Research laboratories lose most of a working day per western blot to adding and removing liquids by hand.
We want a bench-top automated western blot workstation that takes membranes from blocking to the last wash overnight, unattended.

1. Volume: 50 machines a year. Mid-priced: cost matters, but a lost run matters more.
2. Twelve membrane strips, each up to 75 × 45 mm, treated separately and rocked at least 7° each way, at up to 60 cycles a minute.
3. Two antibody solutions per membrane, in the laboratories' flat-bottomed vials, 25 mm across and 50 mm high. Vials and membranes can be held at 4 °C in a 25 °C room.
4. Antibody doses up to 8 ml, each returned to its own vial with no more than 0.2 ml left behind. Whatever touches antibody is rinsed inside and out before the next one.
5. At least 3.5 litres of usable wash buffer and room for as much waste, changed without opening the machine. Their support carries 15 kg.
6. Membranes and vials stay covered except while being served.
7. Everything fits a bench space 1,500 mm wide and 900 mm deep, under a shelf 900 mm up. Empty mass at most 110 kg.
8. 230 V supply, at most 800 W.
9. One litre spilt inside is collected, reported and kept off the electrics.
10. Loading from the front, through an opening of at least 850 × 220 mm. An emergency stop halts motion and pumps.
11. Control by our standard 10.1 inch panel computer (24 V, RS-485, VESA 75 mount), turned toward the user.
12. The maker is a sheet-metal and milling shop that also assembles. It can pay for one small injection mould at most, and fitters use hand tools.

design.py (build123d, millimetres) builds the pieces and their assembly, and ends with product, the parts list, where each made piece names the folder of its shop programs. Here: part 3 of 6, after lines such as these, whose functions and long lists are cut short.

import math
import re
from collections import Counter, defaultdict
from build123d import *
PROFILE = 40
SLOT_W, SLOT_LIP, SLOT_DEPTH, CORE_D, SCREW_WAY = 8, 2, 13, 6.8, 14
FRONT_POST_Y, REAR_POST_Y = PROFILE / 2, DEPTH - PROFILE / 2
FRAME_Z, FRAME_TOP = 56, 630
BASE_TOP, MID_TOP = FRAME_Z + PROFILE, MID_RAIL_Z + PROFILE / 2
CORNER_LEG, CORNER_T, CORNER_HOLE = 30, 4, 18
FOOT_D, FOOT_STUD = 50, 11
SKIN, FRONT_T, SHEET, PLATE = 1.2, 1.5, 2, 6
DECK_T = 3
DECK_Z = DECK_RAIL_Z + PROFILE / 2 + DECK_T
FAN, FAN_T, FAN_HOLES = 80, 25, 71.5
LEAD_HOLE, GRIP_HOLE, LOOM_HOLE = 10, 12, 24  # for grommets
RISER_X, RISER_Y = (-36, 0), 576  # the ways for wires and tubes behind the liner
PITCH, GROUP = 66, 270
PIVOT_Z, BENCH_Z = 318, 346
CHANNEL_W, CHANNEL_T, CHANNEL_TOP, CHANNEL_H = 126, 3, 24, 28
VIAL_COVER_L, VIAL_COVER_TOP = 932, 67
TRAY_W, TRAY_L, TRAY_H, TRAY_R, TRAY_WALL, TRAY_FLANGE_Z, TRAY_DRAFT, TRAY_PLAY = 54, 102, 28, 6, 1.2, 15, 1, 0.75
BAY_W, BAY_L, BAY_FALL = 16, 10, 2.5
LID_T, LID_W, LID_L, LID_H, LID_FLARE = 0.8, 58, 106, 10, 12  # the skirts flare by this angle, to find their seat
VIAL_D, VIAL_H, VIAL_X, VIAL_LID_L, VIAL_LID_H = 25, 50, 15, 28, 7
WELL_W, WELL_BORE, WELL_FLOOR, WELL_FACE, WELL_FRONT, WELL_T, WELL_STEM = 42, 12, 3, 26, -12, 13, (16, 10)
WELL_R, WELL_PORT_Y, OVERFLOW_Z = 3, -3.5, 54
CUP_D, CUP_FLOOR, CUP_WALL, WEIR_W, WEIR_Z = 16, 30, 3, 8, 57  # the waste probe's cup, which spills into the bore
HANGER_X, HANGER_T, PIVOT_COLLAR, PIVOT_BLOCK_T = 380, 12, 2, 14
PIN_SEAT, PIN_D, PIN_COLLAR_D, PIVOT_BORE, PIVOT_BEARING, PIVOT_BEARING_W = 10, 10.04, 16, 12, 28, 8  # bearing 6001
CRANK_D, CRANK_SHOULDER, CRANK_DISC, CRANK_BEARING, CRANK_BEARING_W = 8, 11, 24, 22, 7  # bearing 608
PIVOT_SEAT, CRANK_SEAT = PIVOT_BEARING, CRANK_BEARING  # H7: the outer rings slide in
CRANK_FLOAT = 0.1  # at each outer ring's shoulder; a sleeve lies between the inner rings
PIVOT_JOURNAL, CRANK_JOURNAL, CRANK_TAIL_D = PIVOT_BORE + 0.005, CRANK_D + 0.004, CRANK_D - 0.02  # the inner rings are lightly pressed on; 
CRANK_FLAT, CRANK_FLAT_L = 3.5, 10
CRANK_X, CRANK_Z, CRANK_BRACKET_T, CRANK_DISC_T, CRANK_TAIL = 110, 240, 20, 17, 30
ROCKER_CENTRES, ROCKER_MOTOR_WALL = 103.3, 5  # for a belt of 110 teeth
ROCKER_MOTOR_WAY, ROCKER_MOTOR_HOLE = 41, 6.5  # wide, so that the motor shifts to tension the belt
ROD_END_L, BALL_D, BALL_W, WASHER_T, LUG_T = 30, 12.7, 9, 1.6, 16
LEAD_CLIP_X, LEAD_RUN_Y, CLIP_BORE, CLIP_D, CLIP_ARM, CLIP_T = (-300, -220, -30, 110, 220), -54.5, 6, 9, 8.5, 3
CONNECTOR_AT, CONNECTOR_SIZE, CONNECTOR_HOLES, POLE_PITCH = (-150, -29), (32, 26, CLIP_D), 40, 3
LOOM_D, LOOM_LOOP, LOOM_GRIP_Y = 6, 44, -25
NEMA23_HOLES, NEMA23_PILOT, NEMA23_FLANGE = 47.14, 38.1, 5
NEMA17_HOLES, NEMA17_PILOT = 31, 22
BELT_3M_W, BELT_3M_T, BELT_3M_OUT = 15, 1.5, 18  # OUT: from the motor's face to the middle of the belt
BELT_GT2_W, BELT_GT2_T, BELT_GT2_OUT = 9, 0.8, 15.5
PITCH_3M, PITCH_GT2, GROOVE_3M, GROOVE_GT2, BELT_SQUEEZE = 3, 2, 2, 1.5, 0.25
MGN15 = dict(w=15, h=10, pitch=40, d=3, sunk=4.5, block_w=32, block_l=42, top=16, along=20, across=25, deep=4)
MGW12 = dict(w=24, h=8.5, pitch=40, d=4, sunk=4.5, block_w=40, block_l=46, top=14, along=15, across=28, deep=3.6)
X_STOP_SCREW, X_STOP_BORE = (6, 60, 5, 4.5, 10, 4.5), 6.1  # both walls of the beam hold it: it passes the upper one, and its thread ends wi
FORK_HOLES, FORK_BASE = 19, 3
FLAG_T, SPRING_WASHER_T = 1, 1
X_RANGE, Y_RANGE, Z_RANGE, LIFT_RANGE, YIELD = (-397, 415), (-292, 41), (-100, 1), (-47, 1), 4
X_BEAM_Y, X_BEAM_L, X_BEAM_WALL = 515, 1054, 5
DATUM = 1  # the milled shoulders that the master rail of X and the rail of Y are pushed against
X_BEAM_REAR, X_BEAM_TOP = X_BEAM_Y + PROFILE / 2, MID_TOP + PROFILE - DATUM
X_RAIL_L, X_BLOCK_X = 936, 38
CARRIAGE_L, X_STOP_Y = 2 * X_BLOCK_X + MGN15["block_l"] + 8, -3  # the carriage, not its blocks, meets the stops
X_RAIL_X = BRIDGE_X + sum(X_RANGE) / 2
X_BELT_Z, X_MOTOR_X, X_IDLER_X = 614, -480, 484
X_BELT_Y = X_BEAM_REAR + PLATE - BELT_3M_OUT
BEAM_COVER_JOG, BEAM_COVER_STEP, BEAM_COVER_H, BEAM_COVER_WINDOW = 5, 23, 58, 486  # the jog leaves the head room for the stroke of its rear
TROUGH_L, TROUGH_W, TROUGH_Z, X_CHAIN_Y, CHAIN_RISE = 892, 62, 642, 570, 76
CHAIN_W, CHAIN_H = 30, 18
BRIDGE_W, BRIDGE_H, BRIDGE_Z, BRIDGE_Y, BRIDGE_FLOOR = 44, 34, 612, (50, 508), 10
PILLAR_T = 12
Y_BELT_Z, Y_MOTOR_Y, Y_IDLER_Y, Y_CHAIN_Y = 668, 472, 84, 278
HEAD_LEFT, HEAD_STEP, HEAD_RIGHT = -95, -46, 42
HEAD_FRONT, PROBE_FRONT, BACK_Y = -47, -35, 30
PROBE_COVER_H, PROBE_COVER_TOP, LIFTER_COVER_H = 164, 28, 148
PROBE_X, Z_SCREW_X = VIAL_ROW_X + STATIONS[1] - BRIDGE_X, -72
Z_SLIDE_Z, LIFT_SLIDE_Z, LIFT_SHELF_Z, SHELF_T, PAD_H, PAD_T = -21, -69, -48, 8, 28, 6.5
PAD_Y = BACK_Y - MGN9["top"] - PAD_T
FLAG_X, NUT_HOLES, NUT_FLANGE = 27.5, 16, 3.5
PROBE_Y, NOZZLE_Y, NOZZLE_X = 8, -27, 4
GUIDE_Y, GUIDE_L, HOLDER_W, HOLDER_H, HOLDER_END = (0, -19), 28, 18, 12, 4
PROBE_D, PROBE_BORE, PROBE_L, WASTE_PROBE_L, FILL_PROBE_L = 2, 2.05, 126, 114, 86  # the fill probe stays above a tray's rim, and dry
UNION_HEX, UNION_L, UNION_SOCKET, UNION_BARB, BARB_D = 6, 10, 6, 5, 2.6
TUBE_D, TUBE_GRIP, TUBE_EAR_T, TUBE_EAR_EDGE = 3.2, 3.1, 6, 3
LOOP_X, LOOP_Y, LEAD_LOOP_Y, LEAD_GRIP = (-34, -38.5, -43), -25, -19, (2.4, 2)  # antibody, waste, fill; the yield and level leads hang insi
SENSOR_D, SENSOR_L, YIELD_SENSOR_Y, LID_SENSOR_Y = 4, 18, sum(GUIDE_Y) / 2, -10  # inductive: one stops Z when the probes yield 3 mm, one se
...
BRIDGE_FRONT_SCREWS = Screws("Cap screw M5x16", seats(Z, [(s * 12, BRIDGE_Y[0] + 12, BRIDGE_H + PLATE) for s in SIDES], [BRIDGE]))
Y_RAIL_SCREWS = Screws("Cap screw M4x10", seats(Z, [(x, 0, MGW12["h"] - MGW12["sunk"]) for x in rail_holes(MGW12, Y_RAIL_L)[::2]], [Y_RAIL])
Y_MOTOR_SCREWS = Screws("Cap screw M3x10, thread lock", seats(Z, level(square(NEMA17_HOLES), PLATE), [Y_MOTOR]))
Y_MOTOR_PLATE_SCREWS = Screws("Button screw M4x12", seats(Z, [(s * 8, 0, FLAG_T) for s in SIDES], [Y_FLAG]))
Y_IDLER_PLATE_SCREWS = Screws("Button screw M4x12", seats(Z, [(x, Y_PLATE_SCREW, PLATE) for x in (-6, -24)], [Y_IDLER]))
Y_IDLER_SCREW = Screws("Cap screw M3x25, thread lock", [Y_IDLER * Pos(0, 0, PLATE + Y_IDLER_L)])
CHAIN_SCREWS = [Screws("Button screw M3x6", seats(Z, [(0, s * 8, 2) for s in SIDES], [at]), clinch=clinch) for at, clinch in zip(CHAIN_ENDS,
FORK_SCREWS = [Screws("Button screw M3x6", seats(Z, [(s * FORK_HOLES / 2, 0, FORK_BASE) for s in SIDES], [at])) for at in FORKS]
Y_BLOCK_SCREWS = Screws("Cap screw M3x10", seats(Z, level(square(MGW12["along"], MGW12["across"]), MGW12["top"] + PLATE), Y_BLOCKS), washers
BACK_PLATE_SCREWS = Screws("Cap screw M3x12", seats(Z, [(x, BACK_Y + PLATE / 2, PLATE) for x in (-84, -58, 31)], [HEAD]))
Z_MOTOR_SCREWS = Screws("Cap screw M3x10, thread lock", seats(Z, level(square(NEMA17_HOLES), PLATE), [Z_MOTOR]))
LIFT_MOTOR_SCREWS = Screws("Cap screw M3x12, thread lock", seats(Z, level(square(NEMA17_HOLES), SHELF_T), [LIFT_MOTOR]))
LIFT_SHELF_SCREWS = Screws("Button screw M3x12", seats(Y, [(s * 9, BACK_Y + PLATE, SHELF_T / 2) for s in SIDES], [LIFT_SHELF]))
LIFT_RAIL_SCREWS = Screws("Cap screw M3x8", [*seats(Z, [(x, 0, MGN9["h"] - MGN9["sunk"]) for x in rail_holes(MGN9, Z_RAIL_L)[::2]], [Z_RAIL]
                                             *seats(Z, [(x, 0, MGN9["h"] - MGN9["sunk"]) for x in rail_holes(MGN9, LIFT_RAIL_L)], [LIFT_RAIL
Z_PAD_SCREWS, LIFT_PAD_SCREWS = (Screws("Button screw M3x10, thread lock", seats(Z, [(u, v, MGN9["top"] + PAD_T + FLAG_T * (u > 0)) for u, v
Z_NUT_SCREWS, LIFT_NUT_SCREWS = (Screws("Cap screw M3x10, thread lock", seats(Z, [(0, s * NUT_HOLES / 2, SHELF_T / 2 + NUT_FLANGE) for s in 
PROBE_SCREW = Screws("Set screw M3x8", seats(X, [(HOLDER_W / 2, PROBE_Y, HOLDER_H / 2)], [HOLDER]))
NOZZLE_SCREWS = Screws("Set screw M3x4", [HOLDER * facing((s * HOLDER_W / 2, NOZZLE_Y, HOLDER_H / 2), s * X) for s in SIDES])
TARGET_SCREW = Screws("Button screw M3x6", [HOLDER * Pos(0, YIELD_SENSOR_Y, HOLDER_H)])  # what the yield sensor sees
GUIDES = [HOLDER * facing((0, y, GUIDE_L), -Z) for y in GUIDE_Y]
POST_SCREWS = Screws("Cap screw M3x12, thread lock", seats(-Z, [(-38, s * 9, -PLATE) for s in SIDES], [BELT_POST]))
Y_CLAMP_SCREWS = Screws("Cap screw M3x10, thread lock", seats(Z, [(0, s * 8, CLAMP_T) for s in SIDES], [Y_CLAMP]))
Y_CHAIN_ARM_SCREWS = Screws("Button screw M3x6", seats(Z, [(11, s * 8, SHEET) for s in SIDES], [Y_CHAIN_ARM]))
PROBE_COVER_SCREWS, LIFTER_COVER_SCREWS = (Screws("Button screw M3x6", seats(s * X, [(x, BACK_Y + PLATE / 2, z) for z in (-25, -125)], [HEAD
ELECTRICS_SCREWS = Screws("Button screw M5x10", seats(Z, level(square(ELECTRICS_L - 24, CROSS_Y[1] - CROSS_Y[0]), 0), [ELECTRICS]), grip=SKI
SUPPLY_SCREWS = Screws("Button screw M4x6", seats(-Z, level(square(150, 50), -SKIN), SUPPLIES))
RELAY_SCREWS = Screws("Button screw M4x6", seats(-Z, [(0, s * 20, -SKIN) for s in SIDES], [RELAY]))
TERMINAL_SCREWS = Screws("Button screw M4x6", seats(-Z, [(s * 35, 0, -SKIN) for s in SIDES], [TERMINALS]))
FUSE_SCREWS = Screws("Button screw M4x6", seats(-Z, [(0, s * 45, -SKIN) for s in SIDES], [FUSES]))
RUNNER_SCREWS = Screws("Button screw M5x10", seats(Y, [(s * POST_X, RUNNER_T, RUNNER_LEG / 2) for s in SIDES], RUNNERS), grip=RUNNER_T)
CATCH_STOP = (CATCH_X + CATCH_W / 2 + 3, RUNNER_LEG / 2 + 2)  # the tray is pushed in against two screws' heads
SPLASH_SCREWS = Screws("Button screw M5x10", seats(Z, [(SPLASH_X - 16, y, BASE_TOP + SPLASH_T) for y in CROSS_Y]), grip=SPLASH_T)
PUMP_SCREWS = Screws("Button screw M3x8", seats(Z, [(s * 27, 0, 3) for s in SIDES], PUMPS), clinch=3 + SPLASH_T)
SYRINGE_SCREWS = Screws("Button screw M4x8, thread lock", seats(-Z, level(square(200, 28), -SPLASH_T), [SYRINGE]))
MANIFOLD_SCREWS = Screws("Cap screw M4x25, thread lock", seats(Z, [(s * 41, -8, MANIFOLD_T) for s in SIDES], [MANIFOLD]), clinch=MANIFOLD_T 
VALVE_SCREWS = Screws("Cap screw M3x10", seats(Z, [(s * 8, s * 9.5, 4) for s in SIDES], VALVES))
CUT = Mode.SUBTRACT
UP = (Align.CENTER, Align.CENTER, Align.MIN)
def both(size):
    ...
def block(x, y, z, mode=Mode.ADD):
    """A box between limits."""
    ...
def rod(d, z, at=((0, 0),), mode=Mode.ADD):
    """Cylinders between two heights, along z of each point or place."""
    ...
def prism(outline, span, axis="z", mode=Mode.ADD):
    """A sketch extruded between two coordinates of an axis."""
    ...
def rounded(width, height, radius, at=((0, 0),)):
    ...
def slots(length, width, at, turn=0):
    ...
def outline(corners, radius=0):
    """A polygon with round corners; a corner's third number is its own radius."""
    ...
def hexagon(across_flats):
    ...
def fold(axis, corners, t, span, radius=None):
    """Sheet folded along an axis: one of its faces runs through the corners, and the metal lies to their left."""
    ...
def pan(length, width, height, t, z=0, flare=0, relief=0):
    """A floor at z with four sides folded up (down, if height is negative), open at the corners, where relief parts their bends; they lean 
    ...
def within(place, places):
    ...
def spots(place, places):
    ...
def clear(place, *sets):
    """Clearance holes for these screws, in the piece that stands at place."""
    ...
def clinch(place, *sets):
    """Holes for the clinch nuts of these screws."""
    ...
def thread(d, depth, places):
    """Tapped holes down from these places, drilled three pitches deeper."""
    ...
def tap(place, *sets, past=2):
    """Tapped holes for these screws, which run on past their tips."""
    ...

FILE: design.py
def make_rinse_well():
    """The antibody probe is flushed outward in the bore. The waste probe then stands in the cup before it, which the fill probe fills and it sucks empty.

    The stem is narrow, as those two probes pass it at this station's vials.
    """
    height, half, ports = VIAL_COVER_TOP - 1, WELL_W / 2, within(WELL, [WELL_DRAIN, WELL_OVERFLOW])
    with BuildPart() as well:
        for foot, span in ((0, (WELL_FRONT, WELL_FRONT + WELL_T)), (WELL_FACE, (CUP_Y - CUP_D / 2 - CUP_WALL, WELL_FRONT))):
            prism(outline([(-half, foot, 0), (half, foot, 0), (half, height), (-half, height)], WELL_R), span, "y")
        block(both(WELL_STEM[0]), (WELL_FRONT, WELL_STEM[1]), (0, height))
        rod(WELL_BORE, (WELL_FLOOR, height), mode=CUT)
        rod(CUP_D, (CUP_FLOOR, height), [(0, CUP_Y)], CUT)
        block(both(WEIR_W), (CUP_Y, 0), (WEIR_Z, height), CUT)
        tap(WELL, WELL_SCREWS)
        rod(5, (-7, 0), ports, CUT)
        rod(CORE[5], (-half, 0), ports, CUT)
    return well.part


def tray_outline(z, grow):
    x, y = TRAY_W / 2, TRAY_L / 2
    with BuildSketch() as sketch:
        add(outline([(-x, -y), (x, -y), (x, y - BAY_L - BAY_FALL), (BAY_W - x, y - BAY_L, 3), (BAY_W - x, y), (-x, y)], TRAY_R))
        if grow:
            offset(amount=grow)
    return Pos(0, 0, z) * sketch.sketch


def make_tray():
    slope = math.tan(math.radians(TRAY_DRAFT))
    rim = TRAY_H * slope
    with BuildPart() as tray:
        extrude(tray_outline(TRAY_H, rim), -TRAY_H, taper=TRAY_DRAFT)
        extrude(Pos(0, 0, TRAY_FLANGE_Z) * rounded(PITCH - 2, TRAY_L + 10, 5), TRAY_WALL)
        extrude(tray_outline(TRAY_H, rim), TRAY_FLANGE_Z - TRAY_H, taper=-TRAY_DRAFT)
        extrude(tray_outline(TRAY_H, rim - TRAY_WALL), TRAY_WALL - TRAY_H, taper=TRAY_DRAFT, mode=CUT)
        floor, under_flange, over_flange = (tray.faces().filter_by(Plane.XY).filter_by_position(Axis.Z, z - 0.01, z + 0.01)[0] for z in (TRAY_WALL, TRAY_FLANGE_Z, TRAY_FLANGE_Z + TRAY_WALL))
        fillet([*floor.edges(), *under_flange.inner_wires().edges(), *over_flange.inner_wires().edges()], TRAY_WALL / 2)
    return tray.part


# The lids are closed, and go on either way round; the lifter takes one off for each visit of the probes


def make_tray_lid():
    skirt = Pos(0, -LID_L / 2, LID_T) * Rot(-LID_FLARE, 0, 0)
    with BuildPart() as lid:
        pan(LID_W, LID_L, -LID_H, LID_T, LID_T, LID_FLARE)
        rod(2.6, (-LID_T, 0), seats(-Y, [(s * 19, 0, -5.5) for s in SIDES], [skirt]), CUT)
    return lid.part


def make_vial_lid():
    with BuildPart() as lid:
        pan(LID_W, VIAL_LID_L, -VIAL_LID_H, LID_T, LID_T, LID_FLARE)
    return lid.part


# ---------------------------------------------------------------- rocker


def hanger_body(width, thickness):
    top = CHANNEL_TOP - CHANNEL_T
    extrude(outline([(-width / 2, top, 0), (-width / 2, -10), (width / 2, -10), (width / 2, top, 0)], 5), thickness)


def make_hanger():
    with BuildPart() as hanger:
        hanger_body(30, HANGER_T)
        rod(PIN_SEAT, (0, HANGER_T), mode=CUT)
        tap(HANGERS[0], HANGER_SCREWS)
        tap(HANGERS[0], ROCKER_FLAG_SCREWS, past=HANGER_T)
    return hanger.part


def make_rocker_lug():
    with BuildPart() as lug:
        hanger_body(24, LUG_T)
        tap(LUG, LUG_SCREWS)
        tap(LUG, LUG_PIN, past=LUG_T)
    return lug.part


def make_pivot_pin():
    with BuildPart() as pin:
        rod(PIN_D, (-HANGER_T, -PIVOT_COLLAR))
        rod(PIN_COLLAR_D, (-PIVOT_COLLAR, 0))
        rod(PIVOT_JOURNAL, (0, PIVOT_BEARING_W + 1))
        chamfer([pin.edges().filter_by(GeomType.CIRCLE).sort_by(Axis.Z)[k] for k in (0, -1)], 0.5)
    return pin.part


def make_pivot_block():
    foot = DECK_Z - PIVOT_Z
    with BuildPart() as pivot:
        extrude(outline([(-28, foot, 0), (28, foot, 0), (28, 18), (-28, 18)], 18), PIVOT_BLOCK_T)
        rod(PIVOT_SEAT, (0, PIVOT_BEARING_W), mode=CUT)
        rod(PIVOT_BEARING - 4, (PIVOT_BEARING_W, PIVOT_BLOCK_T), mode=CUT)
        tap(PIVOTS[0], PIVOT_SCREWS)
    return pivot.part


def make_crank_bracket():
    top, bottom, t = DECK_Z - DECK_T - CRANK_Z, -ROCKER_CENTRES - 31, CRANK_BRACKET_T
    with BuildPart() as bracket:
        extrude(outline([(-32, bottom), (32, bottom), (32, top, 0), (-32, top, 0)], 5), t)
        block(both(64), (bottom, -ROCKER_CENTRES + 31), (ROCKER_MOTOR_WALL, t), CUT)
        rod(ROCKER_MOTOR_WAY, (0, t), [(0, -ROCKER_CENTRES)], CUT)
        rod(ROCKER_MOTOR_HOLE, (0, t), spots(CRANK, ROCKER_MOTOR_NUTS), CUT)
        rod(CRANK_BEARING - 3, (0, t), mode=CUT)
        rod(CRANK_SEAT, (-CRANK_FLOAT, CRANK_BEARING_W + CRANK_FLOAT), within(CRANK, CRANK_BEARINGS), CUT)
        tap(CRANK, CRANK_BRACKET_SCREWS)
    return bracket.part


def make_crankshaft():
    t = CRANK_BRACKET_T
    with BuildPart() as shaft:
        rod(CRANK_TAIL_D, (-CRANK_TAIL, 0))
        rod(CRANK_JOURNAL, (0, t))
        rod(CRANK_SHOULDER, (t, t + 1))
        rod(CRANK_DISC, (t + 1, t + 1 + CRANK_DISC_T))
        chamfer([shaft.edges().filter_by(GeomType.CIRCLE).sort_by(Axis.Z)[k] for k in (0, -1)], 0.5)
        block(both(CRANK_D), (CRANK_FLAT, CRANK_D), (-CRANK_TAIL, CRANK_FLAT_L - CRANK_TAIL), CUT)  # flat for the pulley's set screw
        tap(CRANK, CRANK_PIN)
    return shaft.part


def make_rocker_flag():
    tip = ROCKER_FLAG_ARM + 6
    with BuildPart() as flag:
        extrude(outline([(-15, -5), (tip - 12, -5), (tip - 12, -10), (tip, -10), (tip, 5), (-15, 5)], 1), FLAG_T)
        clear(ROCKER_FLAG, ROCKER_FLAG_SCREWS)
    return flag.part


# ---------------------------------------------------------------- X axis and bridge


def make_x_beam():
    room = PROFILE - 2 * X_BEAM_WALL
    with BuildPart() as beam:
        block(both(X_BEAM_L), both(PROFILE), (0, PROFILE))
        block(both(X_BEAM_L), both(room), (X_BEAM_WALL, X_BEAM_WALL + room), CUT)
        block(both(X_BEAM_L), both(PROFILE), (PROFILE - DATUM, PROFILE), CUT)
        block((X_RAIL_X - X_RAIL_L / 2, X_RAIL_X + X_RAIL_L / 2), (MGN15["w"] / 2, PROFILE / 2), (PROFILE - DATUM, PROFILE))
        clear(X_BEAM, X_BEAM_SCREWS)
        rod(9.5, (room, PROFILE), within(X_BEAM, X_BEAM_SCREWS.places), CUT)
        tap(X_BEAM, REAR_RAIL_SCREWS, X_PLATE_SCREWS, BEAM_COVER_SCREWS, TROUGH_SCREWS)
        rod(X_STOP_BORE, (-X_BEAM_WALL, 0), within(X_BEAM, X_STOPS), CUT)
        thread(X_STOP_SCREW[2], X_BEAM_WALL, within(X_BEAM, X_STOP_SEATS))
    return beam.part


def make_beam_cover():
    jog, step = BEAM_COVER_JOG, BEAM_COVER_STEP
    with BuildPart() as cover:
        fold("x", [(0, 0), (0, step - jog / 2), (-jog, step + jog / 2), (-jog, 2 * BEAM_COVER_H)], SKIN, both(X_BEAM_L))  # the step slants
        prism(rounded(2 * BEAM_COVER_WINDOW, 2 * BEAM_COVER_H, 2, [(0, 2 * BEAM_COVER_H)]), (-2 * jog, 0), "y", CUT)
        clear(BEAM_COVER, BEAM_COVER_SCREWS)
    return cover.part


def make_chain_trough():
    with BuildPart() as trough:
        fold("x", [(TROUGH_W - SHEET, 16), (TROUGH_W - SHEET, 0), (0, 0), (0, MID_TOP + 8 - TROUGH_Z)], SHEET, both(TROUGH_L))
        prism(slots(62, 22, [(sum(RISER_X) / 2, X_CHAIN_Y + 3 - X_BEAM_REAR)]), (-SHEET, 0), mode=CUT)
        clear(TROUGH, TROUGH_SCREWS)
        clinch(TROUGH, CHAIN_SCREWS[0])
    return trough.part


def make_x_motor_plate():
    foot = MID_TOP + 6 - X_BELT_Z
    with BuildPart() as plate:
        extrude(outline([(-30, foot), (30, foot), (30, 30), (-30, 30)], 4), PLATE)
        rod(NEMA23_PILOT + 0.3, (0, PLATE), mode=CUT)
        clear(X_MOTOR, X_PLATE_SCREWS)
        tap(X_MOTOR, X_MOTOR_SCREWS, FORK_SCREWS[0], past=PLATE)
    return plate.part


def make_x_idler_plate():
    foot = MID_TOP + 6 - X_BELT_Z
    with BuildPart() as plate:
        extrude(outline([(-28, foot), (28, foot), (28, -22), (10, -22), (10, 10), (-10, 10), (-10, -22), (-28, -22)], 4), PLATE)
        extrude(slots(12, 6, spots(X_IDLER, X_PLATE_SCREWS.places[2:])), PLATE, mode=CUT)  # to tension the belt
        tap(X_IDLER, X_IDLER_SCREW)
    return plate.part

def make_rear_carriage():
    base = REAR_CARRIAGE.position
    pillar, belt = BRIDGE_Y[1] - base.Y, X_BELT_Y - BELT_3M_W / 2 - base.Y
    with BuildPart() as carriage:
        extrude(rounded(CARRIAGE_L, 36, 3, [(0, pillar - PILLAR_T + 18)]), PLATE)
        block(both(BRIDGE_W), (pillar - PILLAR_T, pillar), (PLATE, BRIDGE_Z - base.Z))
        block(both(BRIDGE_W), (pillar, belt), (PLATE, X_CLAMP.position.Z - base.Z))
        block(both(BRIDGE_W), (belt, pillar - PILLAR_T + 36), (PLATE, X_CLAMP.position.Z + BELT_SQUEEZE - BELT_3M_T - base.Z))
        clear(REAR_CARRIAGE, X_FLAG_SCREWS, X_BLOCK_SCREWS)
        tap(REAR_CARRIAGE, BRIDGE_REAR_SCREWS, X_CLAMP_SCREWS)
        thread(4, 7.5, within(REAR_CARRIAGE, [Y_BUFFER]))
    return carriage.part


def make_front_carriage():
    half, reach = CARRIAGE_L / 2, BRIDGE_Y[0] + 24 - FRONT_POST_Y
    with BuildPart() as plate:
        extrude(outline([(-half, -17), (half, -17), (half, 18), (BRIDGE_W / 2, reach), (-BRIDGE_W / 2, reach), (-half, 18)], 3), PLATE)
        clear(FRONT_CARRIAGE, X_BLOCK_SCREWS)
        extrude(slots(9, 6, spots(FRONT_CARRIAGE, BRIDGE_FRONT_SCREWS.places), 90), PLATE, mode=CUT)  # lets the two rails run parallel
    return plate.part


# Where the belts' teeth lie in the clamps; each end of a belt takes half of them
X_GROOVES, Y_GROOVES = [(k - 6.5) * PITCH_3M for k in range(14)], [(k - 6) * PITCH_GT2 for k in range(13)]


def make_x_clamp():
    with BuildPart() as clamp:
        extrude(rounded(BRIDGE_W, 23.5, 1, [(0, 8.25)]), CLAMP_T)
        rod(GROOVE_3M, both(BRIDGE_W), seats(Y, [(x, 0, 0) for x in X_GROOVES]), CUT)
        clear(X_CLAMP, X_CLAMP_SCREWS)
    return clamp.part


def make_x_flag():
    tip = FORKS[0].position.X - 4 - X_RANGE[0] - X_FLAG.position.X
    with BuildPart() as flag:
        extrude(outline([(5, -17), (5, 16), (tip, 16), (tip, 9), (-5, 9), (-5, -17)], 1), FLAG_T)
        clear(X_FLAG, X_FLAG_SCREWS)
    return flag.part


def make_bridge():
    with BuildPart() as beam:
        block(both(BRIDGE_W), BRIDGE_Y, (0, BRIDGE_H))
        block((-BRIDGE_W / 2, -MGW12["w"] / 2), (BRIDGE_Y[0], BRIDGE_Y[1] - PILLAR_T - 2), (-DATUM, 0))
        prism(rounded(CHAIN_W - 6, 150, 7, [(0, Y_CHAIN_Y + s * 95) for s in SIDES]), (BRIDGE_FLOOR, BRIDGE_H), mode=CUT)  # the chain rides on the rims
        clear(BRIDGE, BRIDGE_REAR_SCREWS)
        tap(BRIDGE, BRIDGE_FRONT_SCREWS, Y_RAIL_SCREWS, Y_MOTOR_PLATE_SCREWS, Y_IDLER_PLATE_SCREWS)
        tap(BRIDGE, CHAIN_SCREWS[2])
        thread(4, 8, within(BRIDGE, [Y_STOP]))
    return beam.part


def make_x_chain_arm():
    base = X_CHAIN_ARM.position
    top = TROUGH_Z + CHAIN_RISE - base.Z - SHEET
    with BuildPart() as arm:
        fold("x", [(-7, 0), (14, 0), (14, top), (X_CHAIN_Y + CHAIN_W / 2 - base.Y, top)], SHEET, both(BRIDGE_W))
        clear(X_CHAIN_ARM, BRIDGE_REAR_SCREWS)
        clinch(X_CHAIN_ARM, CHAIN_SCREWS[1])
    return arm.part


def make_y_motor_plate():
    with BuildPart() as plate:
        extrude(outline([(-22, Y_PLATE_SCREW - 9), (22, Y_PLATE_SCREW - 9), (22, 22), (-22, 22)], 3), PLATE)
        rod(NEMA17_PILOT + 0.3, (0, PLATE), mode=CUT)
        clear(Y_MOTOR, Y_MOTOR_SCREWS, Y_MOTOR_PLATE_SCREWS)
    return plate.part


def make_y_idler_plate():
    foot = Y_PLATE_SCREW - 10
    with BuildPart() as plate:
        extrude(outline([(-35, foot), (7, foot), (7, 8), (-8, 8), (-35, foot + 22)], 3), PLATE)
        extrude(slots(9, 5, spots(Y_IDLER, Y_IDLER_PLATE_SCREWS.places)), PLATE, mode=CUT)  # to tension the belt
        tap(Y_IDLER, Y_IDLER_SCREW)
    return plate.part


def make_y_flag():
    with BuildPart() as flag:
        fold("x", [(-27, Y_FLAG_JOG), (-11, Y_FLAG_JOG), (-11, 0), (7, 0)], FLAG_T, both(28))
        clear(Y_FLAG, Y_MOTOR_PLATE_SCREWS)
    return flag.part


# ---------------------------------------------------------------- head


def make_head_plate():
    gap = SKIN + 0.3
    left, step, right, rear = HEAD_LEFT + gap, HEAD_STEP + gap, HEAD_RIGHT - gap, BACK_Y + PLATE
    with BuildPart() as plate:
        extrude(outline([(left, rear), (left, PROBE_FRONT + gap), (step, PROBE_FRONT + gap, 1), (step, HEAD_FRONT + gap), (right, HEAD_FRONT + gap), (right, rear)], 2), PLATE)
        rod(NEMA17_PILOT + 0.3, (0, PLATE), [(Z_SCREW_X, 0)], CUT)
        extrude(slots(16, 14, [HEAD_WAY], 90), PLATE, mode=CUT)
        thread(5, PLATE, within(HEAD, [LINE_UNION]))
        rod(MOTOR_HOLE, (0, PLATE), [MOTOR_WAY], CUT)
        clear(HEAD, Y_BLOCK_SCREWS, BACK_PLATE_SCREWS, Z_MOTOR_SCREWS, POST_SCREWS)
        tap(HEAD, FORK_SCREWS[1], Y_CHAIN_ARM_SCREWS, past=PLATE)
    return plate.part


def make_back_plate():
    left, right = HEAD_LEFT + SKIN, HEAD_RIGHT - SKIN
    with BuildPart() as plate:
        extrude(outline([(left, 0, 0), (left, 4 - PROBE_COVER_H), (HEAD_STEP, 4 - PROBE_COVER_H), (HEAD_STEP, 2 - LIFTER_COVER_H, 7), (right, 2 - LIFTER_COVER_H), (right, 0, 0)], 3), PLATE)
        clear(BACK_PLATE, LIFT_SHELF_SCREWS)
        tap(BACK_PLATE, BACK_PLATE_SCREWS, PROBE_COVER_SCREWS, LIFTER_COVER_SCREWS)
        tap(BACK_PLATE, LIFT_RAIL_SCREWS, FORK_SCREWS[2], FORK_SCREWS[3], past=PLATE)
        thread(4, PLATE, within(BACK_PLATE, END_STOPS))
    return plate.part


def slide_body(place, x, front, pad_screws, nut_screws):
    """A pad on the guide block, and a shelf for the nut."""
    block(x, (PAD_Y, PAD_Y + PAD_T), both(PAD_H))
    block(x, (front, PAD_Y), both(SHELF_T))
    for edge in x:  # relieved beside the block, to pass the home sensor
        if abs(edge) > 12:
            block((math.copysign(12, edge), edge), (PAD_Y + PAD_T - 2.5, PAD_Y + PAD_T), both(PAD_H), CUT)
    rod(10.3, both(SHELF_T), mode=CUT)
    clear(place, pad_screws)
    tap(place, nut_screws)


def make_probe_slide():
    with BuildPart() as slide:
        slide_body(Z_SLIDE, (-12, FLAG_X - 2.5), GUIDE_Y[1] - 3.5, Z_PAD_SCREWS, Z_NUT_SCREWS)
        rod(6.5, both(SHELF_T), spots(Z_SLIDE, [PROBE]), CUT)
        rod(SENSOR_D + 0.1, both(SHELF_T), spots(Z_SLIDE, [YIELD_SENSOR]), CUT)
        rod(3, both(SHELF_T), spots(Z_SLIDE, GUIDES), CUT)
    return slide.part


def make_lifter_slide():
    with BuildPart() as slide:
        slide_body(LIFT_SLIDE, both(2 * MAGNET_X + 12), -13, LIFT_PAD_SCREWS, LIFT_NUT_SCREWS)
        rod(LIFT_GUIDE_SCREW[0] + 0.2, both(SHELF_T), spots(LIFT_SLIDE, PILLARS), CUT)
    return slide.part


def make_lift_flag():
    with BuildPart() as flag:
        fold("z", [(-12, -FLAG_T), (FLAG_X + FLAG_T / 2, -FLAG_T), (FLAG_X + FLAG_T / 2, BACK_Y - PAD_Y - 4)], FLAG_T, both(7.5))
        clear(LIFT_FLAGS[0], Z_PAD_SCREWS)
    return flag.part


def make_lifter_motor_shelf():
    ear_x, ear_y = LOOP_X[-1] - TUBE_EAR_EDGE, LEAD_LOOP_Y + TUBE_EAR_EDGE
    with BuildPart() as shelf:
        extrude(outline([(ear_x, LIFT_SHELF_FRONT), (23, LIFT_SHELF_FRONT), (23, BACK_Y), (-23, BACK_Y), (-23, ear_y, 7), (ear_x, ear_y)], 1), SHELF_T)
        rod(TUBE_GRIP, (0, SHELF_T), [(x, LOOP_Y) for x in LOOP_X], CUT)
        for x, d in zip(LOOP_X[1:], LEAD_GRIP):
            rod(d, (0, SHELF_T), [(x, LEAD_LOOP_Y)], CUT)
        rod(NEMA17_PILOT + 0.3, (0, SHELF_T), mode=CUT)
        clear(LIFT_SHELF, LIFT_MOTOR_SCREWS)
        tap(LIFT_SHELF, LIFT_SHELF_SCREWS, past=1)
        thread(3, 7, within(LIFT_SHELF, HEAD_BOARD_SPACERS))
    return shelf.part


def make_magnet_plate():
    magnets = [(s * MAGNET_X, 0) for s in SIDES]
    with BuildPart() as plate:
        prism(rounded(2 * MAGNET_X + 30, 32, 3), (-MAGNET_PLATE_T, 0))
        rod(MAGNET_D + 0.2, (-MAGNET_PLATE_T, -MAGNET_SEAT), magnets, CUT)
        rod(CLEARANCE[4], (-MAGNET_SEAT, 0), magnets, CUT)
        rod(3.5, (-MAGNET_SEAT, 0), [(x, -8) for x, _ in magnets], CUT)  # the magnets' leads
        rod(SENSOR_D + 0.1, (-MAGNET_PLATE_T, 0), [(0, LID_SENSOR_Y)], CUT)
        thread(4, MAGNET_PLATE_T, [(0, 0)])  # the ejector
    return plate.part


def make_probe_holder():
    """The post beside the rear probe ends the yield against the slide, and carries the ear for the tubes."""
    rear, top, post = (PROBE_Y - HOLDER_END, PROBE_Y + HOLDER_END), GUIDE_L - YIELD, UNION_HEX / 2 + 1
    with BuildPart() as holder:
        block(both(HOLDER_W), (NOZZLE_Y - HOLDER_END, rear[1]), (0, HOLDER_H))
        block((post, HOLDER_W / 2), rear, (HOLDER_H, top))
        block((post, LOOP_X[0] - PROBE_X + TUBE_EAR_EDGE), rear, (top - TUBE_EAR_T, top))
        rod(4.1, (0, HOLDER_H), [(0, y) for y in GUIDE_Y], CUT)
        rod(PROBE_BORE, (0, HOLDER_H), PROBE_SPOTS, CUT)
        rod(TUBE_GRIP, (top - TUBE_EAR_T, top), [(x - PROBE_X, PROBE_Y) for x in LOOP_X], CUT)
        for screws in (PROBE_SCREW, NOZZLE_SCREWS):
            thread(3, screws.length + PROBE_D / 2, within(HOLDER, screws.places))
        tap(HOLDER, TARGET_SCREW, past=HOLDER_H)
    return holder.part


PROBE_WALL, PROBE_BEVEL = 0.4, 15  # on the floor of a tilted tray's bay, the tip leaves about 0.05 ml


def make_probe(length=PROBE_L, bevelled=True):
    with BuildPart() as probe:
        rod(PROBE_D, (0, length))
        rod(PROBE_D - 2 * PROBE_WALL, (0, length), mode=CUT)
        if bevelled:  # so that the tip can't seal on a floor
            prism(outline([(-PROBE_D / 2, 0), (PROBE_D / 2, 0), (PROBE_D / 2, PROBE_D * math.tan(math.radians(PROBE_BEVEL)))]), both(2 * PROBE_D), "y", CUT)
    return probe.part


def make_waste_probe():
    return make_probe(WASTE_PROBE_L)


def make_fill_probe():
    return make_probe(FILL_PROBE_L, bevelled=False)


# Springs: outside, wire, fitted length, free length, active coils
PROBE_SPRING, LIFT_SPRING = (5.8, 0.5, GUIDE_L - HOLDER_H, 20, 11), (10, 0.7, LIFT_PILLAR + LIFT_YIELD, 90, 24)


def make_spring(d, wire, fitted, *_):
    with BuildPart() as spring:
        rod(d, (0, fitted))
        rod(d - 2 * wire, (0, fitted), mode=CUT)
    return spring.part


def make_probe_spring():
    return make_spring(*PROBE_SPRING)


def make_lifter_spring():
    return make_spring(*LIFT_SPRING)


def make_belt_post():
    belt_edge = -BRIDGE_W / 2 - BELT_GT2_OUT - BELT_GT2_W / 2
    with BuildPart() as post:
        block(POST_X_SPAN, both(POST_L), (0, POST_H))
        block((belt_edge, POST_X_SPAN[1]), both(POST_L), (POST_H + BELT_SQUEEZE - BELT_GT2_T, POST_H), CUT)
        tap(BELT_POST, POST_SCREWS, Y_CLAMP_SCREWS)
    return post.part


def make_y_clamp():
    with BuildPart() as clamp:
        extrude(rounded(18, POST_L, 1, [(5.5, 0)]), CLAMP_T)
        rod(GROOVE_GT2, both(BRIDGE_W), seats(X, [(0, y, 0) for y in Y_GROOVES]), CUT)
        clear(Y_CLAMP, Y_CLAMP_SCREWS)
    return clamp.part


def make_y_chain_arm():
    top = Y_CHAIN_Z - Y_CHAIN_ARM.position.Z
    with BuildPart() as arm:
        fold("y", [(-BRIDGE_W / 2 - 2 - CHAIN_W / 2, top - SHEET), (0, top - SHEET), (0, 0), (16, 0)], SHEET, both(28))
        clear(Y_CHAIN_ARM, Y_CHAIN_ARM_SCREWS)
        clinch(Y_CHAIN_ARM, CHAIN_SCREWS[3])
    return arm.part


def make_probe_cover():
    with BuildPart() as cover:
        fold("z", [(HEAD_LEFT, BACK_Y + PLATE), (HEAD_LEFT, PROBE_FRONT), (HEAD_STEP - 0.3, PROBE_FRONT)], SKIN, (-PROBE_COVER_H, PROBE_COVER_TOP))
        rod(16, (-SKIN, 0), seats(-Y, [(Z_SCREW_X, PROBE_FRONT, 15)]), CUT)  # air for the motor
        prism(slots(18, 6, [(Z_SCREW_X + 19, 15)], 90), (PROBE_FRONT, PROBE_FRONT + SKIN), "y", CUT)
        clear(HEAD, PROBE_COVER_SCREWS)
    return cover.part


def make_lifter_cover():
    with BuildPart() as cover:
        fold("z", [(HEAD_STEP, PROBE_FRONT + SKIN), (HEAD_STEP, HEAD_FRONT), (HEAD_RIGHT, HEAD_FRONT), (HEAD_RIGHT, BACK_Y + PLATE)], SKIN, (-LIFTER_COVER_H, PLATE - 0.5))
        clear(HEAD, LIFTER_COVER_SCREWS)
    return cover.part


# ---------------------------------------------------------------- electrics and fluidics


def make_electrics_plate():
    with BuildPart() as plate:
        fold("x", [(-ELECTRICS_W / 2, 10), (-ELECTRICS_W / 2, -SKIN), (ELECTRICS_W / 2, -SKIN), (ELECTRICS_W / 2, 10)], SKIN, both(ELECTRICS_L))
        clear(ELECTRICS, ELECTRICS_SCREWS, SUPPLY_SCREWS, RELAY_SCREWS, TERMINAL_SCREWS, FUSE_SCREWS)
        rod(4.2, (-SKIN, 0), spots(ELECTRICS, STANDOFFS), CUT)
        rod(4, (-SKIN, 0), spots(ELECTRICS, PRESSED_EARTHS[:2]), CUT)
    return plate.part


def make_splash_wall():
    with BuildPart() as wall:
        fold("y", [(-26, 0), (SPLASH_T, 0), (SPLASH_T, SPLASH_H)], SPLASH_T, SPLASH_Y)
        for d, places in ((33, PUMPS), (LOOM_HOLE, SPLASH_WAYS), (GRIP_HOLE, [HOSE_WAY])):
            rod(d, (-SPLASH_T, 0), within(SPLASH, places), CUT)
        clear(SPLASH, SPLASH_SCREWS, SYRINGE_SCREWS)
        clinch(SPLASH, PUMP_SCREWS, MANIFOLD_SCREWS)
    return wall.part


def drip_shape(inset, margin):
    """The drip pan's underside, or what lies so far above it, as a solid that runs on past its rim."""
    with BuildPart() as shape:
        extrude(Pos(0, 0, DRIP_H + inset) * rounded(DRIP_W - 2 * (DRIP_RIM + inset), DRIP_L - 2 * (DRIP_RIM + inset), DRIP_R - inset), -DRIP_H, taper=DRIP_DRAFT)
        fillet(shape.faces().sort_by(Axis.Z)[0].edges(), FORMED_R[0] - inset)
        block(both(DRIP_W + 2 * margin), both(DRIP_L + 2 * margin), (DRIP_H + inset, DRIP_H + DRIP_T + margin))
        fillet(shape.faces().filter_by(Plane.XY).filter_by_position(Axis.Z, DRIP_H + inset - 0.01, DRIP_H + inset + 0.01)[0].inner_wires().edges(), FORMED_R[1] + inset)
    return shape.part


def make_drip_pan():
    with BuildPart() as drip:
        add(drip_shape(0, 0))
        add(drip_shape(DRIP_T, 1), mode=CUT)
    return drip.part


def catch_shape(inset, margin):
    """The catch tray's underside, or what lies so far above it, as a solid that runs on past its rim."""
    with BuildPart() as shape:
        extrude(Pos(0, 0, inset) * rounded(BASIN_W - 2 * inset, BASIN_L - 2 * inset, DRIP_R - inset), SUMP.position.Z - 10, taper=DRIP_DRAFT)
        split(bisect_by=CATCH_FLOOR.offset(inset), keep=Keep.TOP)
        fillet(shape.faces().sort_by(Axis.Z)[0].edges(), FORMED_R[0] - inset)
        with Locations(SUMP * Pos(0, 0, inset)):
            Cone(SUMP_D / 2 - SUMP_DEPTH - inset / 2, SUMP_D / 2 + SUMP_DEPTH / 2 - inset / 2, 1.5 * SUMP_DEPTH, align=UP)
        block(both(CATCH_W + 2 * margin), both(CATCH_L + 2 * margin), (inset, FORMED_T + margin))
        fillet(shape.faces().filter_by(Plane.XY).filter_by_position(Axis.Z, inset - 0.01, inset + 0.01)[0].inner_wires().edges(), FORMED_R[1] + inset)
    return shape.part


def make_catch_tray():
    """Roofs the electrics: what drips or is blown through the deck runs off by its spigot to the drip pan. The spigot's flange lies below the floor."""
    with BuildPart() as tray:
        add(catch_shape(0, 0))
        add(catch_shape(FORMED_T, 1), mode=CUT)
        rod(SPIGOT_HOLE, (0, FORMED_T), [SUMP], CUT)
    return tray.part


def make_tray_runner():
    with BuildPart() as runner:
        block(both(RUNNER_L), (0, RUNNER_LEG), (0, RUNNER_LEG))
        block(both(RUNNER_L), (RUNNER_T, RUNNER_LEG), (RUNNER_T, RUNNER_LEG), CUT)
        clear(RUNNERS[0], RUNNER_SCREWS)
        rod(CLEARANCE[3], (0, RUNNER_T), [(s * CATCH_STOP[0], CATCH_STOP[1]) for s in SIDES], CUT)
    return runner.part


def make_manifold():
    """Three inlets, each with a valve, lead into one gallery."""
    gallery, *inlets = within(MANIFOLD, MANIFOLD_PORTS)
    with BuildPart() as manifold:
        block(both(MANIFOLD_L), both(30), (0, MANIFOLD_T))
        rod(5, (-7, 0), [gallery, *inlets, *within(MANIFOLD, [MANIFOLD_PLUG])], CUT)
        rod(CORE[5], (-MANIFOLD_L, 0), [gallery], CUT)
        rod(CORE[5], (-12.5, 0), inlets, CUT)
        rod(2, (MANIFOLD_T / 2, MANIFOLD_T), [(k * VALVE_PITCH, y) for k in (-1, 0, 1) for y in (3, -5)], CUT)
        clear(MANIFOLD, MANIFOLD_SCREWS)
        tap(MANIFOLD, VALVE_SCREWS, past=1)
    return manifold.part


def make_board(size, holes=None):
    with BuildPart() as board:
        extrude(rounded(*size, 2), BOARD_T)
        rod(3.2, (0, BOARD_T), holes or board_holes(size), CUT)
    return board.part


def make_driver_board():
    return make_board(DRIVER_SIZE)


def make_controller_board():
    return make_board(CONTROLLER_SIZE)


def make_temperature_board():
    return make_board(COOLER_BOARD_SIZE)


def make_pump_board():
    return make_board(PUMP_BOARD_SIZE)


def make_head_board():
    return make_board(HEAD_BOARD_SIZE, HEAD_BOARD_HOLES)


# ---------------------------------------------------------------- bought parts

CAP_HEADS = {3: (5.5, 3, 2.5), 4: (7, 4, 3), 5: (8.5, 5, 4), 6: (10, 6, 5), 8: (13, 8, 6)}  # ISO 4762: head, height, key
BUTTON_HEADS = {3: (5.7, 1.65, 2), 4: (7.6, 2.2, 2.5), 5: (9.5, 2.75, 3)}  # ISO 7380
NUTS = {3: (5.5, 2.4), 4: (7, 3.2), 6: (10, 5.2), 8: (13, 6.8)}  # ISO 4032


def make_screw(kind):
    d, length = screw_size(kind)
    head, height, key = CAP_HEADS[d] if "Cap" in kind else BUTTON_HEADS[d] if "Button" in kind else (d, 0, d / 2)
    with BuildPart() as screw:
        rod(d, (-length, 0))
        if "Cap" in kind:
            rod(head, (0, height))
        elif "Button" in kind:
            with BuildSketch(Plane.XZ):
                with BuildLine():
                    Polyline((0.6 * key, height), (0, height), (0, 0), (head / 2, 0), (head / 2, 0.15 * height))
                    RadiusArc((head / 2, 0.15 * height), (0.6 * key, height), -0.65 * head)
                make_face()
            revolve(axis=Axis.Z)
        prism(hexagon(key), (0.45 * height if height else -key, height), mode=CUT)
    return screw.part


def screws_of(kind):
    screw = make_screw(kind)
    return [at * screw for at in SCREWS[kind]]


def make_nut(d, across_flats=None, height=None):
    with BuildPart() as nut:
        extrude(hexagon(across_flats or NUTS[d][0]), height or NUTS[d][1])
        rod(d, (0, 20), mode=CUT)
    return nut.part


def make_slot_nut(d):
    with BuildPart() as nut:
        block(both(12), both(16), (-SLOT_LIP - 4.5, -SLOT_LIP))
        block(both(12), both(SLOT_W - 0.2), (-SLOT_LIP, -0.5))
        prism(outline([(5, -6.5), (9, -SLOT_DEPTH), (9.5, -SLOT_DEPTH), (5.5, -6.5)]), both(5), "y")  # the leaf spring bears on the slot's floor
        rod(d, (-SLOT_DEPTH, 0), mode=CUT)
    return nut.part


def make_turned(steps, bore=0):
    """A round part from its steps: diameter, from, to."""
    with BuildPart() as part:
        for d, *z in steps:
            rod(d, z)
        if bore:
            rod(bore, (min(s[1] for s in steps), max(s[2] for s in steps)), mode=CUT)
    return part.part


def make_grommet(hole, panel, collar=1.5):
    """For a panel under z = 0."""
    return make_turned([(hole + 4, 0, collar), (hole, -panel, 0), (hole + 3, -panel - 1.5, -panel)], hole - 3.5)


def make_cable_grip(panel, collar=1.5):
    return make_turned([(GRIP_HOLE + 2, 0, collar), (GRIP_HOLE, -panel, 0), (GRIP_HOLE + 2, -panel - 4, -panel)], LOOM_D)


def make_cable_clip():
    """With the bundle along y."""
    with BuildPart() as clip:
        block((-CLIP_ARM - 4, 0), both(8), (0, CLIP_T))
        prism(rounded(CLIP_D, CLIP_D, 4, [(0, CLIP_D / 2)]), both(8), "y")
        rod(CLIP_BORE, both(8), [facing((0, 0, CLIP_D / 2), Y)], CUT)
        rod(CLEARANCE[3], (0, CLIP_T), [(-CLIP_ARM, 0)], CUT)
    return clip.part


def make_connector():
    with BuildPart() as connector:
        Box(*CONNECTOR_SIZE, align=UP)
        extrude(slots(CONNECTOR_HOLES + 8, 8, [(0, 0)]), CLIP_T)
        rod(CLEARANCE[3], (0, CLIP_T), [(s * CONNECTOR_HOLES / 2, 0) for s in SIDES], CUT)
    return connector.part


def make_ring_terminal(d=4):
    with BuildPart() as terminal:
        rod(2 * d, (0, RING_T))
        block((0, 9), both(4), (0, RING_T))
        rod(4.5, (8, 16), [facing((0, 0, 2.25), X)])
        rod(d + 0.3, (0, RING_T), mode=CUT)
    return terminal.part


def make_beam_plug():
    room = PROFILE - 2 * X_BEAM_WALL
    with BuildPart() as plug:
        extrude(rounded(PROFILE, PROFILE, 2), 3)
        block(both(room + 0.08), both(room + 0.08), (-8, 0))
        block(both(room - 4), both(room - 4), (-8, 0), CUT)
    return plug.part


def make_spacer(d, length, stud):
    with BuildPart() as spacer:
        extrude(hexagon(NUTS[d][0]), length)
        rod(d, (-stud, 0))
        rod(d, (max(length - 8, 0.3), length), mode=CUT)
    return spacer.part

def make_corner_bracket():
    leg, t = CORNER_LEG, CORNER_T
    with BuildPart() as bracket:
        prism(outline([(0, 0), (0, -leg), (t, -leg), (leg, -t), (leg, 0)]), both(20), "x")
        block(both(15), (t, leg), (-leg, -t), CUT)
        clear(CORNERS[0], CORNER_SCREWS)
    return bracket.part


def make_foot_pad():
    with BuildPart() as pad:
        with BuildSketch(Plane.XZ):
            with BuildLine():
                Polyline((9, 25), (5, 25), (5, 15), (0, 15), (0, 0), (FOOT_D / 2 - 1, 0), (FOOT_D / 2, 2), (FOOT_D / 2, 9))
                RadiusArc((FOOT_D / 2, 9), (9, 25), -34)
            make_face()
        revolve(axis=Axis.Z)
    return pad.part


def make_foot_stud():
    with BuildPart() as stud:
        rod(10, (15, 25))
        prism(hexagon(13), (25, 31))
        rod(8, (31, FRAME_Z + FOOT_STUD))
    return stud.part


def make_rail(guide, length):
    holes = [(x, 0) for x in rail_holes(guide, length)]
    with BuildPart() as rail:
        block(both(length), both(guide["w"]), (0, guide["h"]))
        for s in SIDES:
            block(both(length), (s * (guide["w"] / 2 - 1), s * guide["w"] / 2), (guide["h"] - 3.2, guide["h"] - 1.4), CUT)
        rod(CLEARANCE[guide["d"]], (0, guide["h"]), holes, CUT)
        rod(2 * guide["d"], (guide["h"] - guide["sunk"], guide["h"]), holes, CUT)
    return rail.part


def make_guide_block(guide):
    length, top, h = guide["block_l"], guide["top"], guide["h"]
    with BuildPart() as carriage:
        block(both(length), both(guide["block_w"] - 1), (h - 5, top - 0.5))
        block(both(length - 12), both(guide["block_w"]), (h - 5, top))
        block(both(length), both(guide["w"] + 0.1), (0, h + 0.05), CUT)
        for s in SIDES:
            block(both(length), (s * (guide["w"] / 2 - 0.9), s * (guide["w"] / 2 + 0.1)), (h - 3.15, h - 1.45))
        rod(3, (top - guide["deep"], top), square(guide["along"], guide["across"]), CUT)
    return carriage.part


def make_stepper(size, length, shaft):
    """The stator, with its face at z = 0."""
    with BuildPart() as motor:
        prism(outline([(u * size / 2, v * size / 2) for u, v in ((-1, -1), (1, -1), (1, 1), (-1, 1))], 4), (-length, 0))
        if size > 50:
            rod(NEMA23_PILOT, (0, 1.6))
            prism(rounded(15, 15, 4, square(NEMA23_HOLES + 5)), (-length, -NEMA23_FLANGE), mode=CUT)
            rod(CLEARANCE[4] + 0.5, (-NEMA23_FLANGE, 0), square(NEMA23_HOLES), CUT)
        else:
            rod(NEMA17_PILOT, (0, 2))
            rod(3, (-4.5, 0), square(NEMA17_HOLES), CUT)
        rod(size * 0.6 + 0.4, (6 - length, -6), mode=CUT)
        rod(shaft + 0.1, (-6, 2), mode=CUT)
    return motor.part


def make_rotor(size, length, shaft, out, flat=True):
    with BuildPart() as rotor:
        rod(size * 0.6, (6.1 - length, -6.1))
        rod(shaft, (-6.1, out))
        if flat:
            block((shaft / 2 - 0.5, shaft), both(shaft), (3, out), CUT)
    return rotor.part


def toothed(d, teeth, width, out):
    """A flanged timing wheel, out from z = 0 to its middle."""
    rod(d, (out - width / 2 - 0.5, out + width / 2 + 0.5))
    groove = math.pi * d / teeth * 0.55
    rod(groove, (out - width / 2 - 0.5, out + width / 2 + 0.5), PolarLocations(d / 2 - groove / 5, teeth).locations, CUT)
    for s in SIDES:
        rim = out + s * (width / 2 + 0.75)
        rod(d + 3.8 + 1.9 * (d > 15), (rim - 0.25, rim + 0.25))


def make_pulley(d, teeth, width, out, bore, hubs, screw_z):
    with BuildPart() as pulley:
        toothed(d, teeth, width, out)
        for hub, *z in hubs:
            rod(hub, z)
        rod(bore, (0, 40), mode=CUT)
        rod(3, (0, 12), [facing((0, 0, screw_z), X)], CUT)
    return pulley.part


def make_idler(d, width, out, bore):
    with BuildPart() as idler:
        toothed(d, 20, width, out)
        rod(bore + 0.1, (0, 40), mode=CUT)
    return idler.part


def make_belt(first, second, centres, width, t):
    """A closed belt round two wheels, the second one along x. Only its back is drawn."""
    def loop(grow):
        with BuildSketch() as sketch:
            r0, r1 = first / 2 + grow, second / 2 + grow
            u = Vector((r0 - r1) / centres, math.sqrt(1 - ((r0 - r1) / centres) ** 2))
            with BuildLine():
                a, b = u * r0, u * r1 + X * centres
                Line(a, b)
                ThreePointArc(b, (centres + r1, 0), (b.X, -b.Y))
                Line((b.X, -b.Y), (a.X, -a.Y))
                ThreePointArc((a.X, -a.Y), (-r0, 0), a)
            make_face()
        return sketch.sketch

    with BuildPart() as belt:
        prism(loop(t), both(width))
        prism(loop(0), both(width), mode=CUT)
    return belt.part


def make_lead_nut():
    with BuildPart() as nut:
        rod(22, (0, NUT_FLANGE))
        rod(10.2, (-11, 0))
        rod(8.1, (-11, NUT_FLANGE), mode=CUT)
        rod(CLEARANCE[3], (0, NUT_FLANGE), [(0, s * NUT_HOLES / 2) for s in SIDES], CUT)
    return nut.part


def make_shoulder_screw(shoulder, length, d, threaded, head, height):
    """With the shoulder's seat at z = 0."""
    with BuildPart() as screw:
        rod(head, (length, length + height))
        rod(shoulder, (0, length))
        rod(d, (-threaded, 0))
        prism(hexagon(shoulder / 2), (length + height - 2, length + height), mode=CUT)
    return screw.part


def make_flange_nut():
    with BuildPart() as nut:
        rod(10, (0, 0.8))
        extrude(hexagon(NUTS[4][0]), 4.6)
        rod(4, (0, 4.6), mode=CUT)
    return nut.part


def make_clinch_nut(d):
    body, height, hole = CLINCH[d]
    return make_turned([(body, 0, height), (hole, -CLINCH_SHANK, 0)], d)


def make_magnet():
    with BuildPart() as magnet:
        rod(MAGNET_D, (-MAGNET_H, 0))
        rod(4, (-7, 0), mode=CUT)
    return magnet.part


def make_fork():
    with BuildPart() as fork:
        block(both(FORK_HOLES + 7), both(6.5), (0, FORK_BASE))
        block(both(12), both(6.5), (FORK_BASE, 12))
        block(both(5), both(6.5), (FORK_BASE, 12), CUT)
        rod(3.2, (0, FORK_BASE), [(s * FORK_HOLES / 2, 0) for s in SIDES], CUT)
    return fork.part


def make_chain_end():
    with BuildPart() as end:
        block(both(26), both(CHAIN_W), (0, CHAIN_H))
        block(both(26), both(CHAIN_W - 6), (2, CHAIN_H), CUT)
        rod(CLEARANCE[3], (0, 2), [(0, s * 8) for s in SIDES], CUT)
    return end.part


def make_rod_end():
    with BuildPart() as end:
        rod(20, both(6.8))
        rod(10, (8, ROD_END_L), [facing((0, 0, 0), X)])
        Sphere(BALL_D / 2 + 0.03, mode=CUT)
        rod(6, (ROD_END_L - 14, ROD_END_L), [facing((0, 0, 0), X)], CUT)
    return end.part


def make_rod_end_ball():
    with BuildPart() as ball:
        Sphere(BALL_D / 2)
        block(both(BALL_D + 1), both(BALL_D + 1), both(BALL_W), Mode.INTERSECT)
        rod(6, both(BALL_W), mode=CUT)
    return ball.part


def make_fan():
    with BuildPart() as fan:
        prism(rounded(FAN, FAN, 4), (-FAN_T, 0))
        rod(FAN - 4, (-FAN_T, 0), mode=CUT)
        rod(CLEARANCE[4], (-FAN_T, 0), square(FAN_HOLES), CUT)
        block(both(FAN - 2), both(4), (-3, 0))
        block(both(4), both(FAN - 2), (-3, 0))
        rod(32, (-FAN_T + 2, 0))
        with Locations((0, 0, -FAN_T / 2 - 1)), PolarLocations(25, 7):
            Box(22, 18, 1, rotation=(40, 0, 0))
    return fan.part


def make_box(length, width, height, tapped=(), d=4):
    with BuildPart() as unit:
        Box(length, width, height, align=UP)
        if tapped:
            rod(d, (0, 7), tapped, CUT)
    return unit.part


def make_supply():
    with BuildPart() as supply:
        block(both(215), both(115), (0, 30))
        block((-107.5, -92), both(115), (6, 30), CUT)
        block((-106, -93), both(88), (6, 20))
        rod(56, (27, 30), [(45, 0)], CUT)
        rod(4, (0, 6), square(150, 50), CUT)
    return supply.part


def make_inlet():
    with BuildPart() as inlet:
        extrude(rounded(48, 56, 4), 3)
        block(both(28), both(48), (-45, 0))
        prism(outline([(-12, -2), (12, -2), (12, 11), (7, 16), (-7, 16), (-12, 11)]), (-14, 3), mode=CUT)  # IEC 60320 C14
        block(both(18), (-21, -9), (3, 6))
        rod(CLEARANCE[3], (0, 3), [(s * 20, 0) for s in SIDES], CUT)
    return inlet.part


def make_light_bar():
    with BuildPart() as bar:
        block(both(900), both(16), (0, 3))
        block(both(860), both(16), (3, 7))
        rod(CLEARANCE[3], (0, 3), spots(LIGHT, LIGHT_SCREWS.places), CUT)
    return bar.part


def make_stop_body():
    with BuildPart() as body:
        rod(29, (0, 10))
        rod(22, (-42, 0))
        rod(12.1, (-2, 10), mode=CUT)
    return body.part


def make_stop_mushroom():
    with BuildPart() as mushroom:
        rod(38, (14, 28))
        fillet(mushroom.faces().sort_by(Axis.Z)[-1].edges(), 5)
        rod(16, (27, 28), mode=CUT)
        rod(12, (2, 14))
    return mushroom.part


def make_panel_pc():
    with BuildPart() as computer:
        prism(rounded(DISPLAY_W + 22, DISPLAY_H + 26, 4), (-SCREEN_D, -SCREEN_WALL - 0.3))
        prism(rounded(DISPLAY_W - 1, DISPLAY_H - 1, 1), (-SCREEN_WALL - 0.3, 0.5))
        rod(4, (-SCREEN_D, -SCREEN_D + 8), square(VESA), CUT)  # VESA 75
    return computer.part


def make_bottle():
    """A 4.5 litre canister with a recessed grip, a neck on top and a low outlet."""
    tap_place = facing((0, 0, TAP_Z), -Y)
    with BuildPart() as bottle:
        for wall, mode in ((0, Mode.ADD), (1.5, CUT)):
            with BuildPart(mode=mode) as body:
                block(both(BOTTLE_W - 2 * wall), (wall, BOTTLE_L - wall), (wall, BOTTLE_H - wall))
                fillet(body.edges(), 14 - wall)
                prism(rounded(72 + 2 * wall, 104 + 2 * wall, 26 + wall, [(0, 126)]), (0, 30 + wall), "y", CUT)
                rod(56 - 5 * wall, (BOTTLE_H - 5, BOTTLE_H + 16), [(0, NECK_Y)])
                rod(24 - 5 * wall, (-5, 14), [tap_place])
        prism(rounded(20, 10, 4, [(0, 7)]), (73.5, 178.5))
    return bottle.part


def make_outlet_cap():
    with BuildPart() as cap:
        extrude(hexagon(31), 17)
        fillet(cap.edges().filter_by(Axis.Z), 4)
        chamfer(cap.faces().sort_by(Axis.Z)[-1].edges(), 1.5)
        rod(24, (0, 12), mode=CUT)
    return cap.part


DIP_TUBES, FLOAT_Y = [(s * 7, -5) for s in SIDES], 13
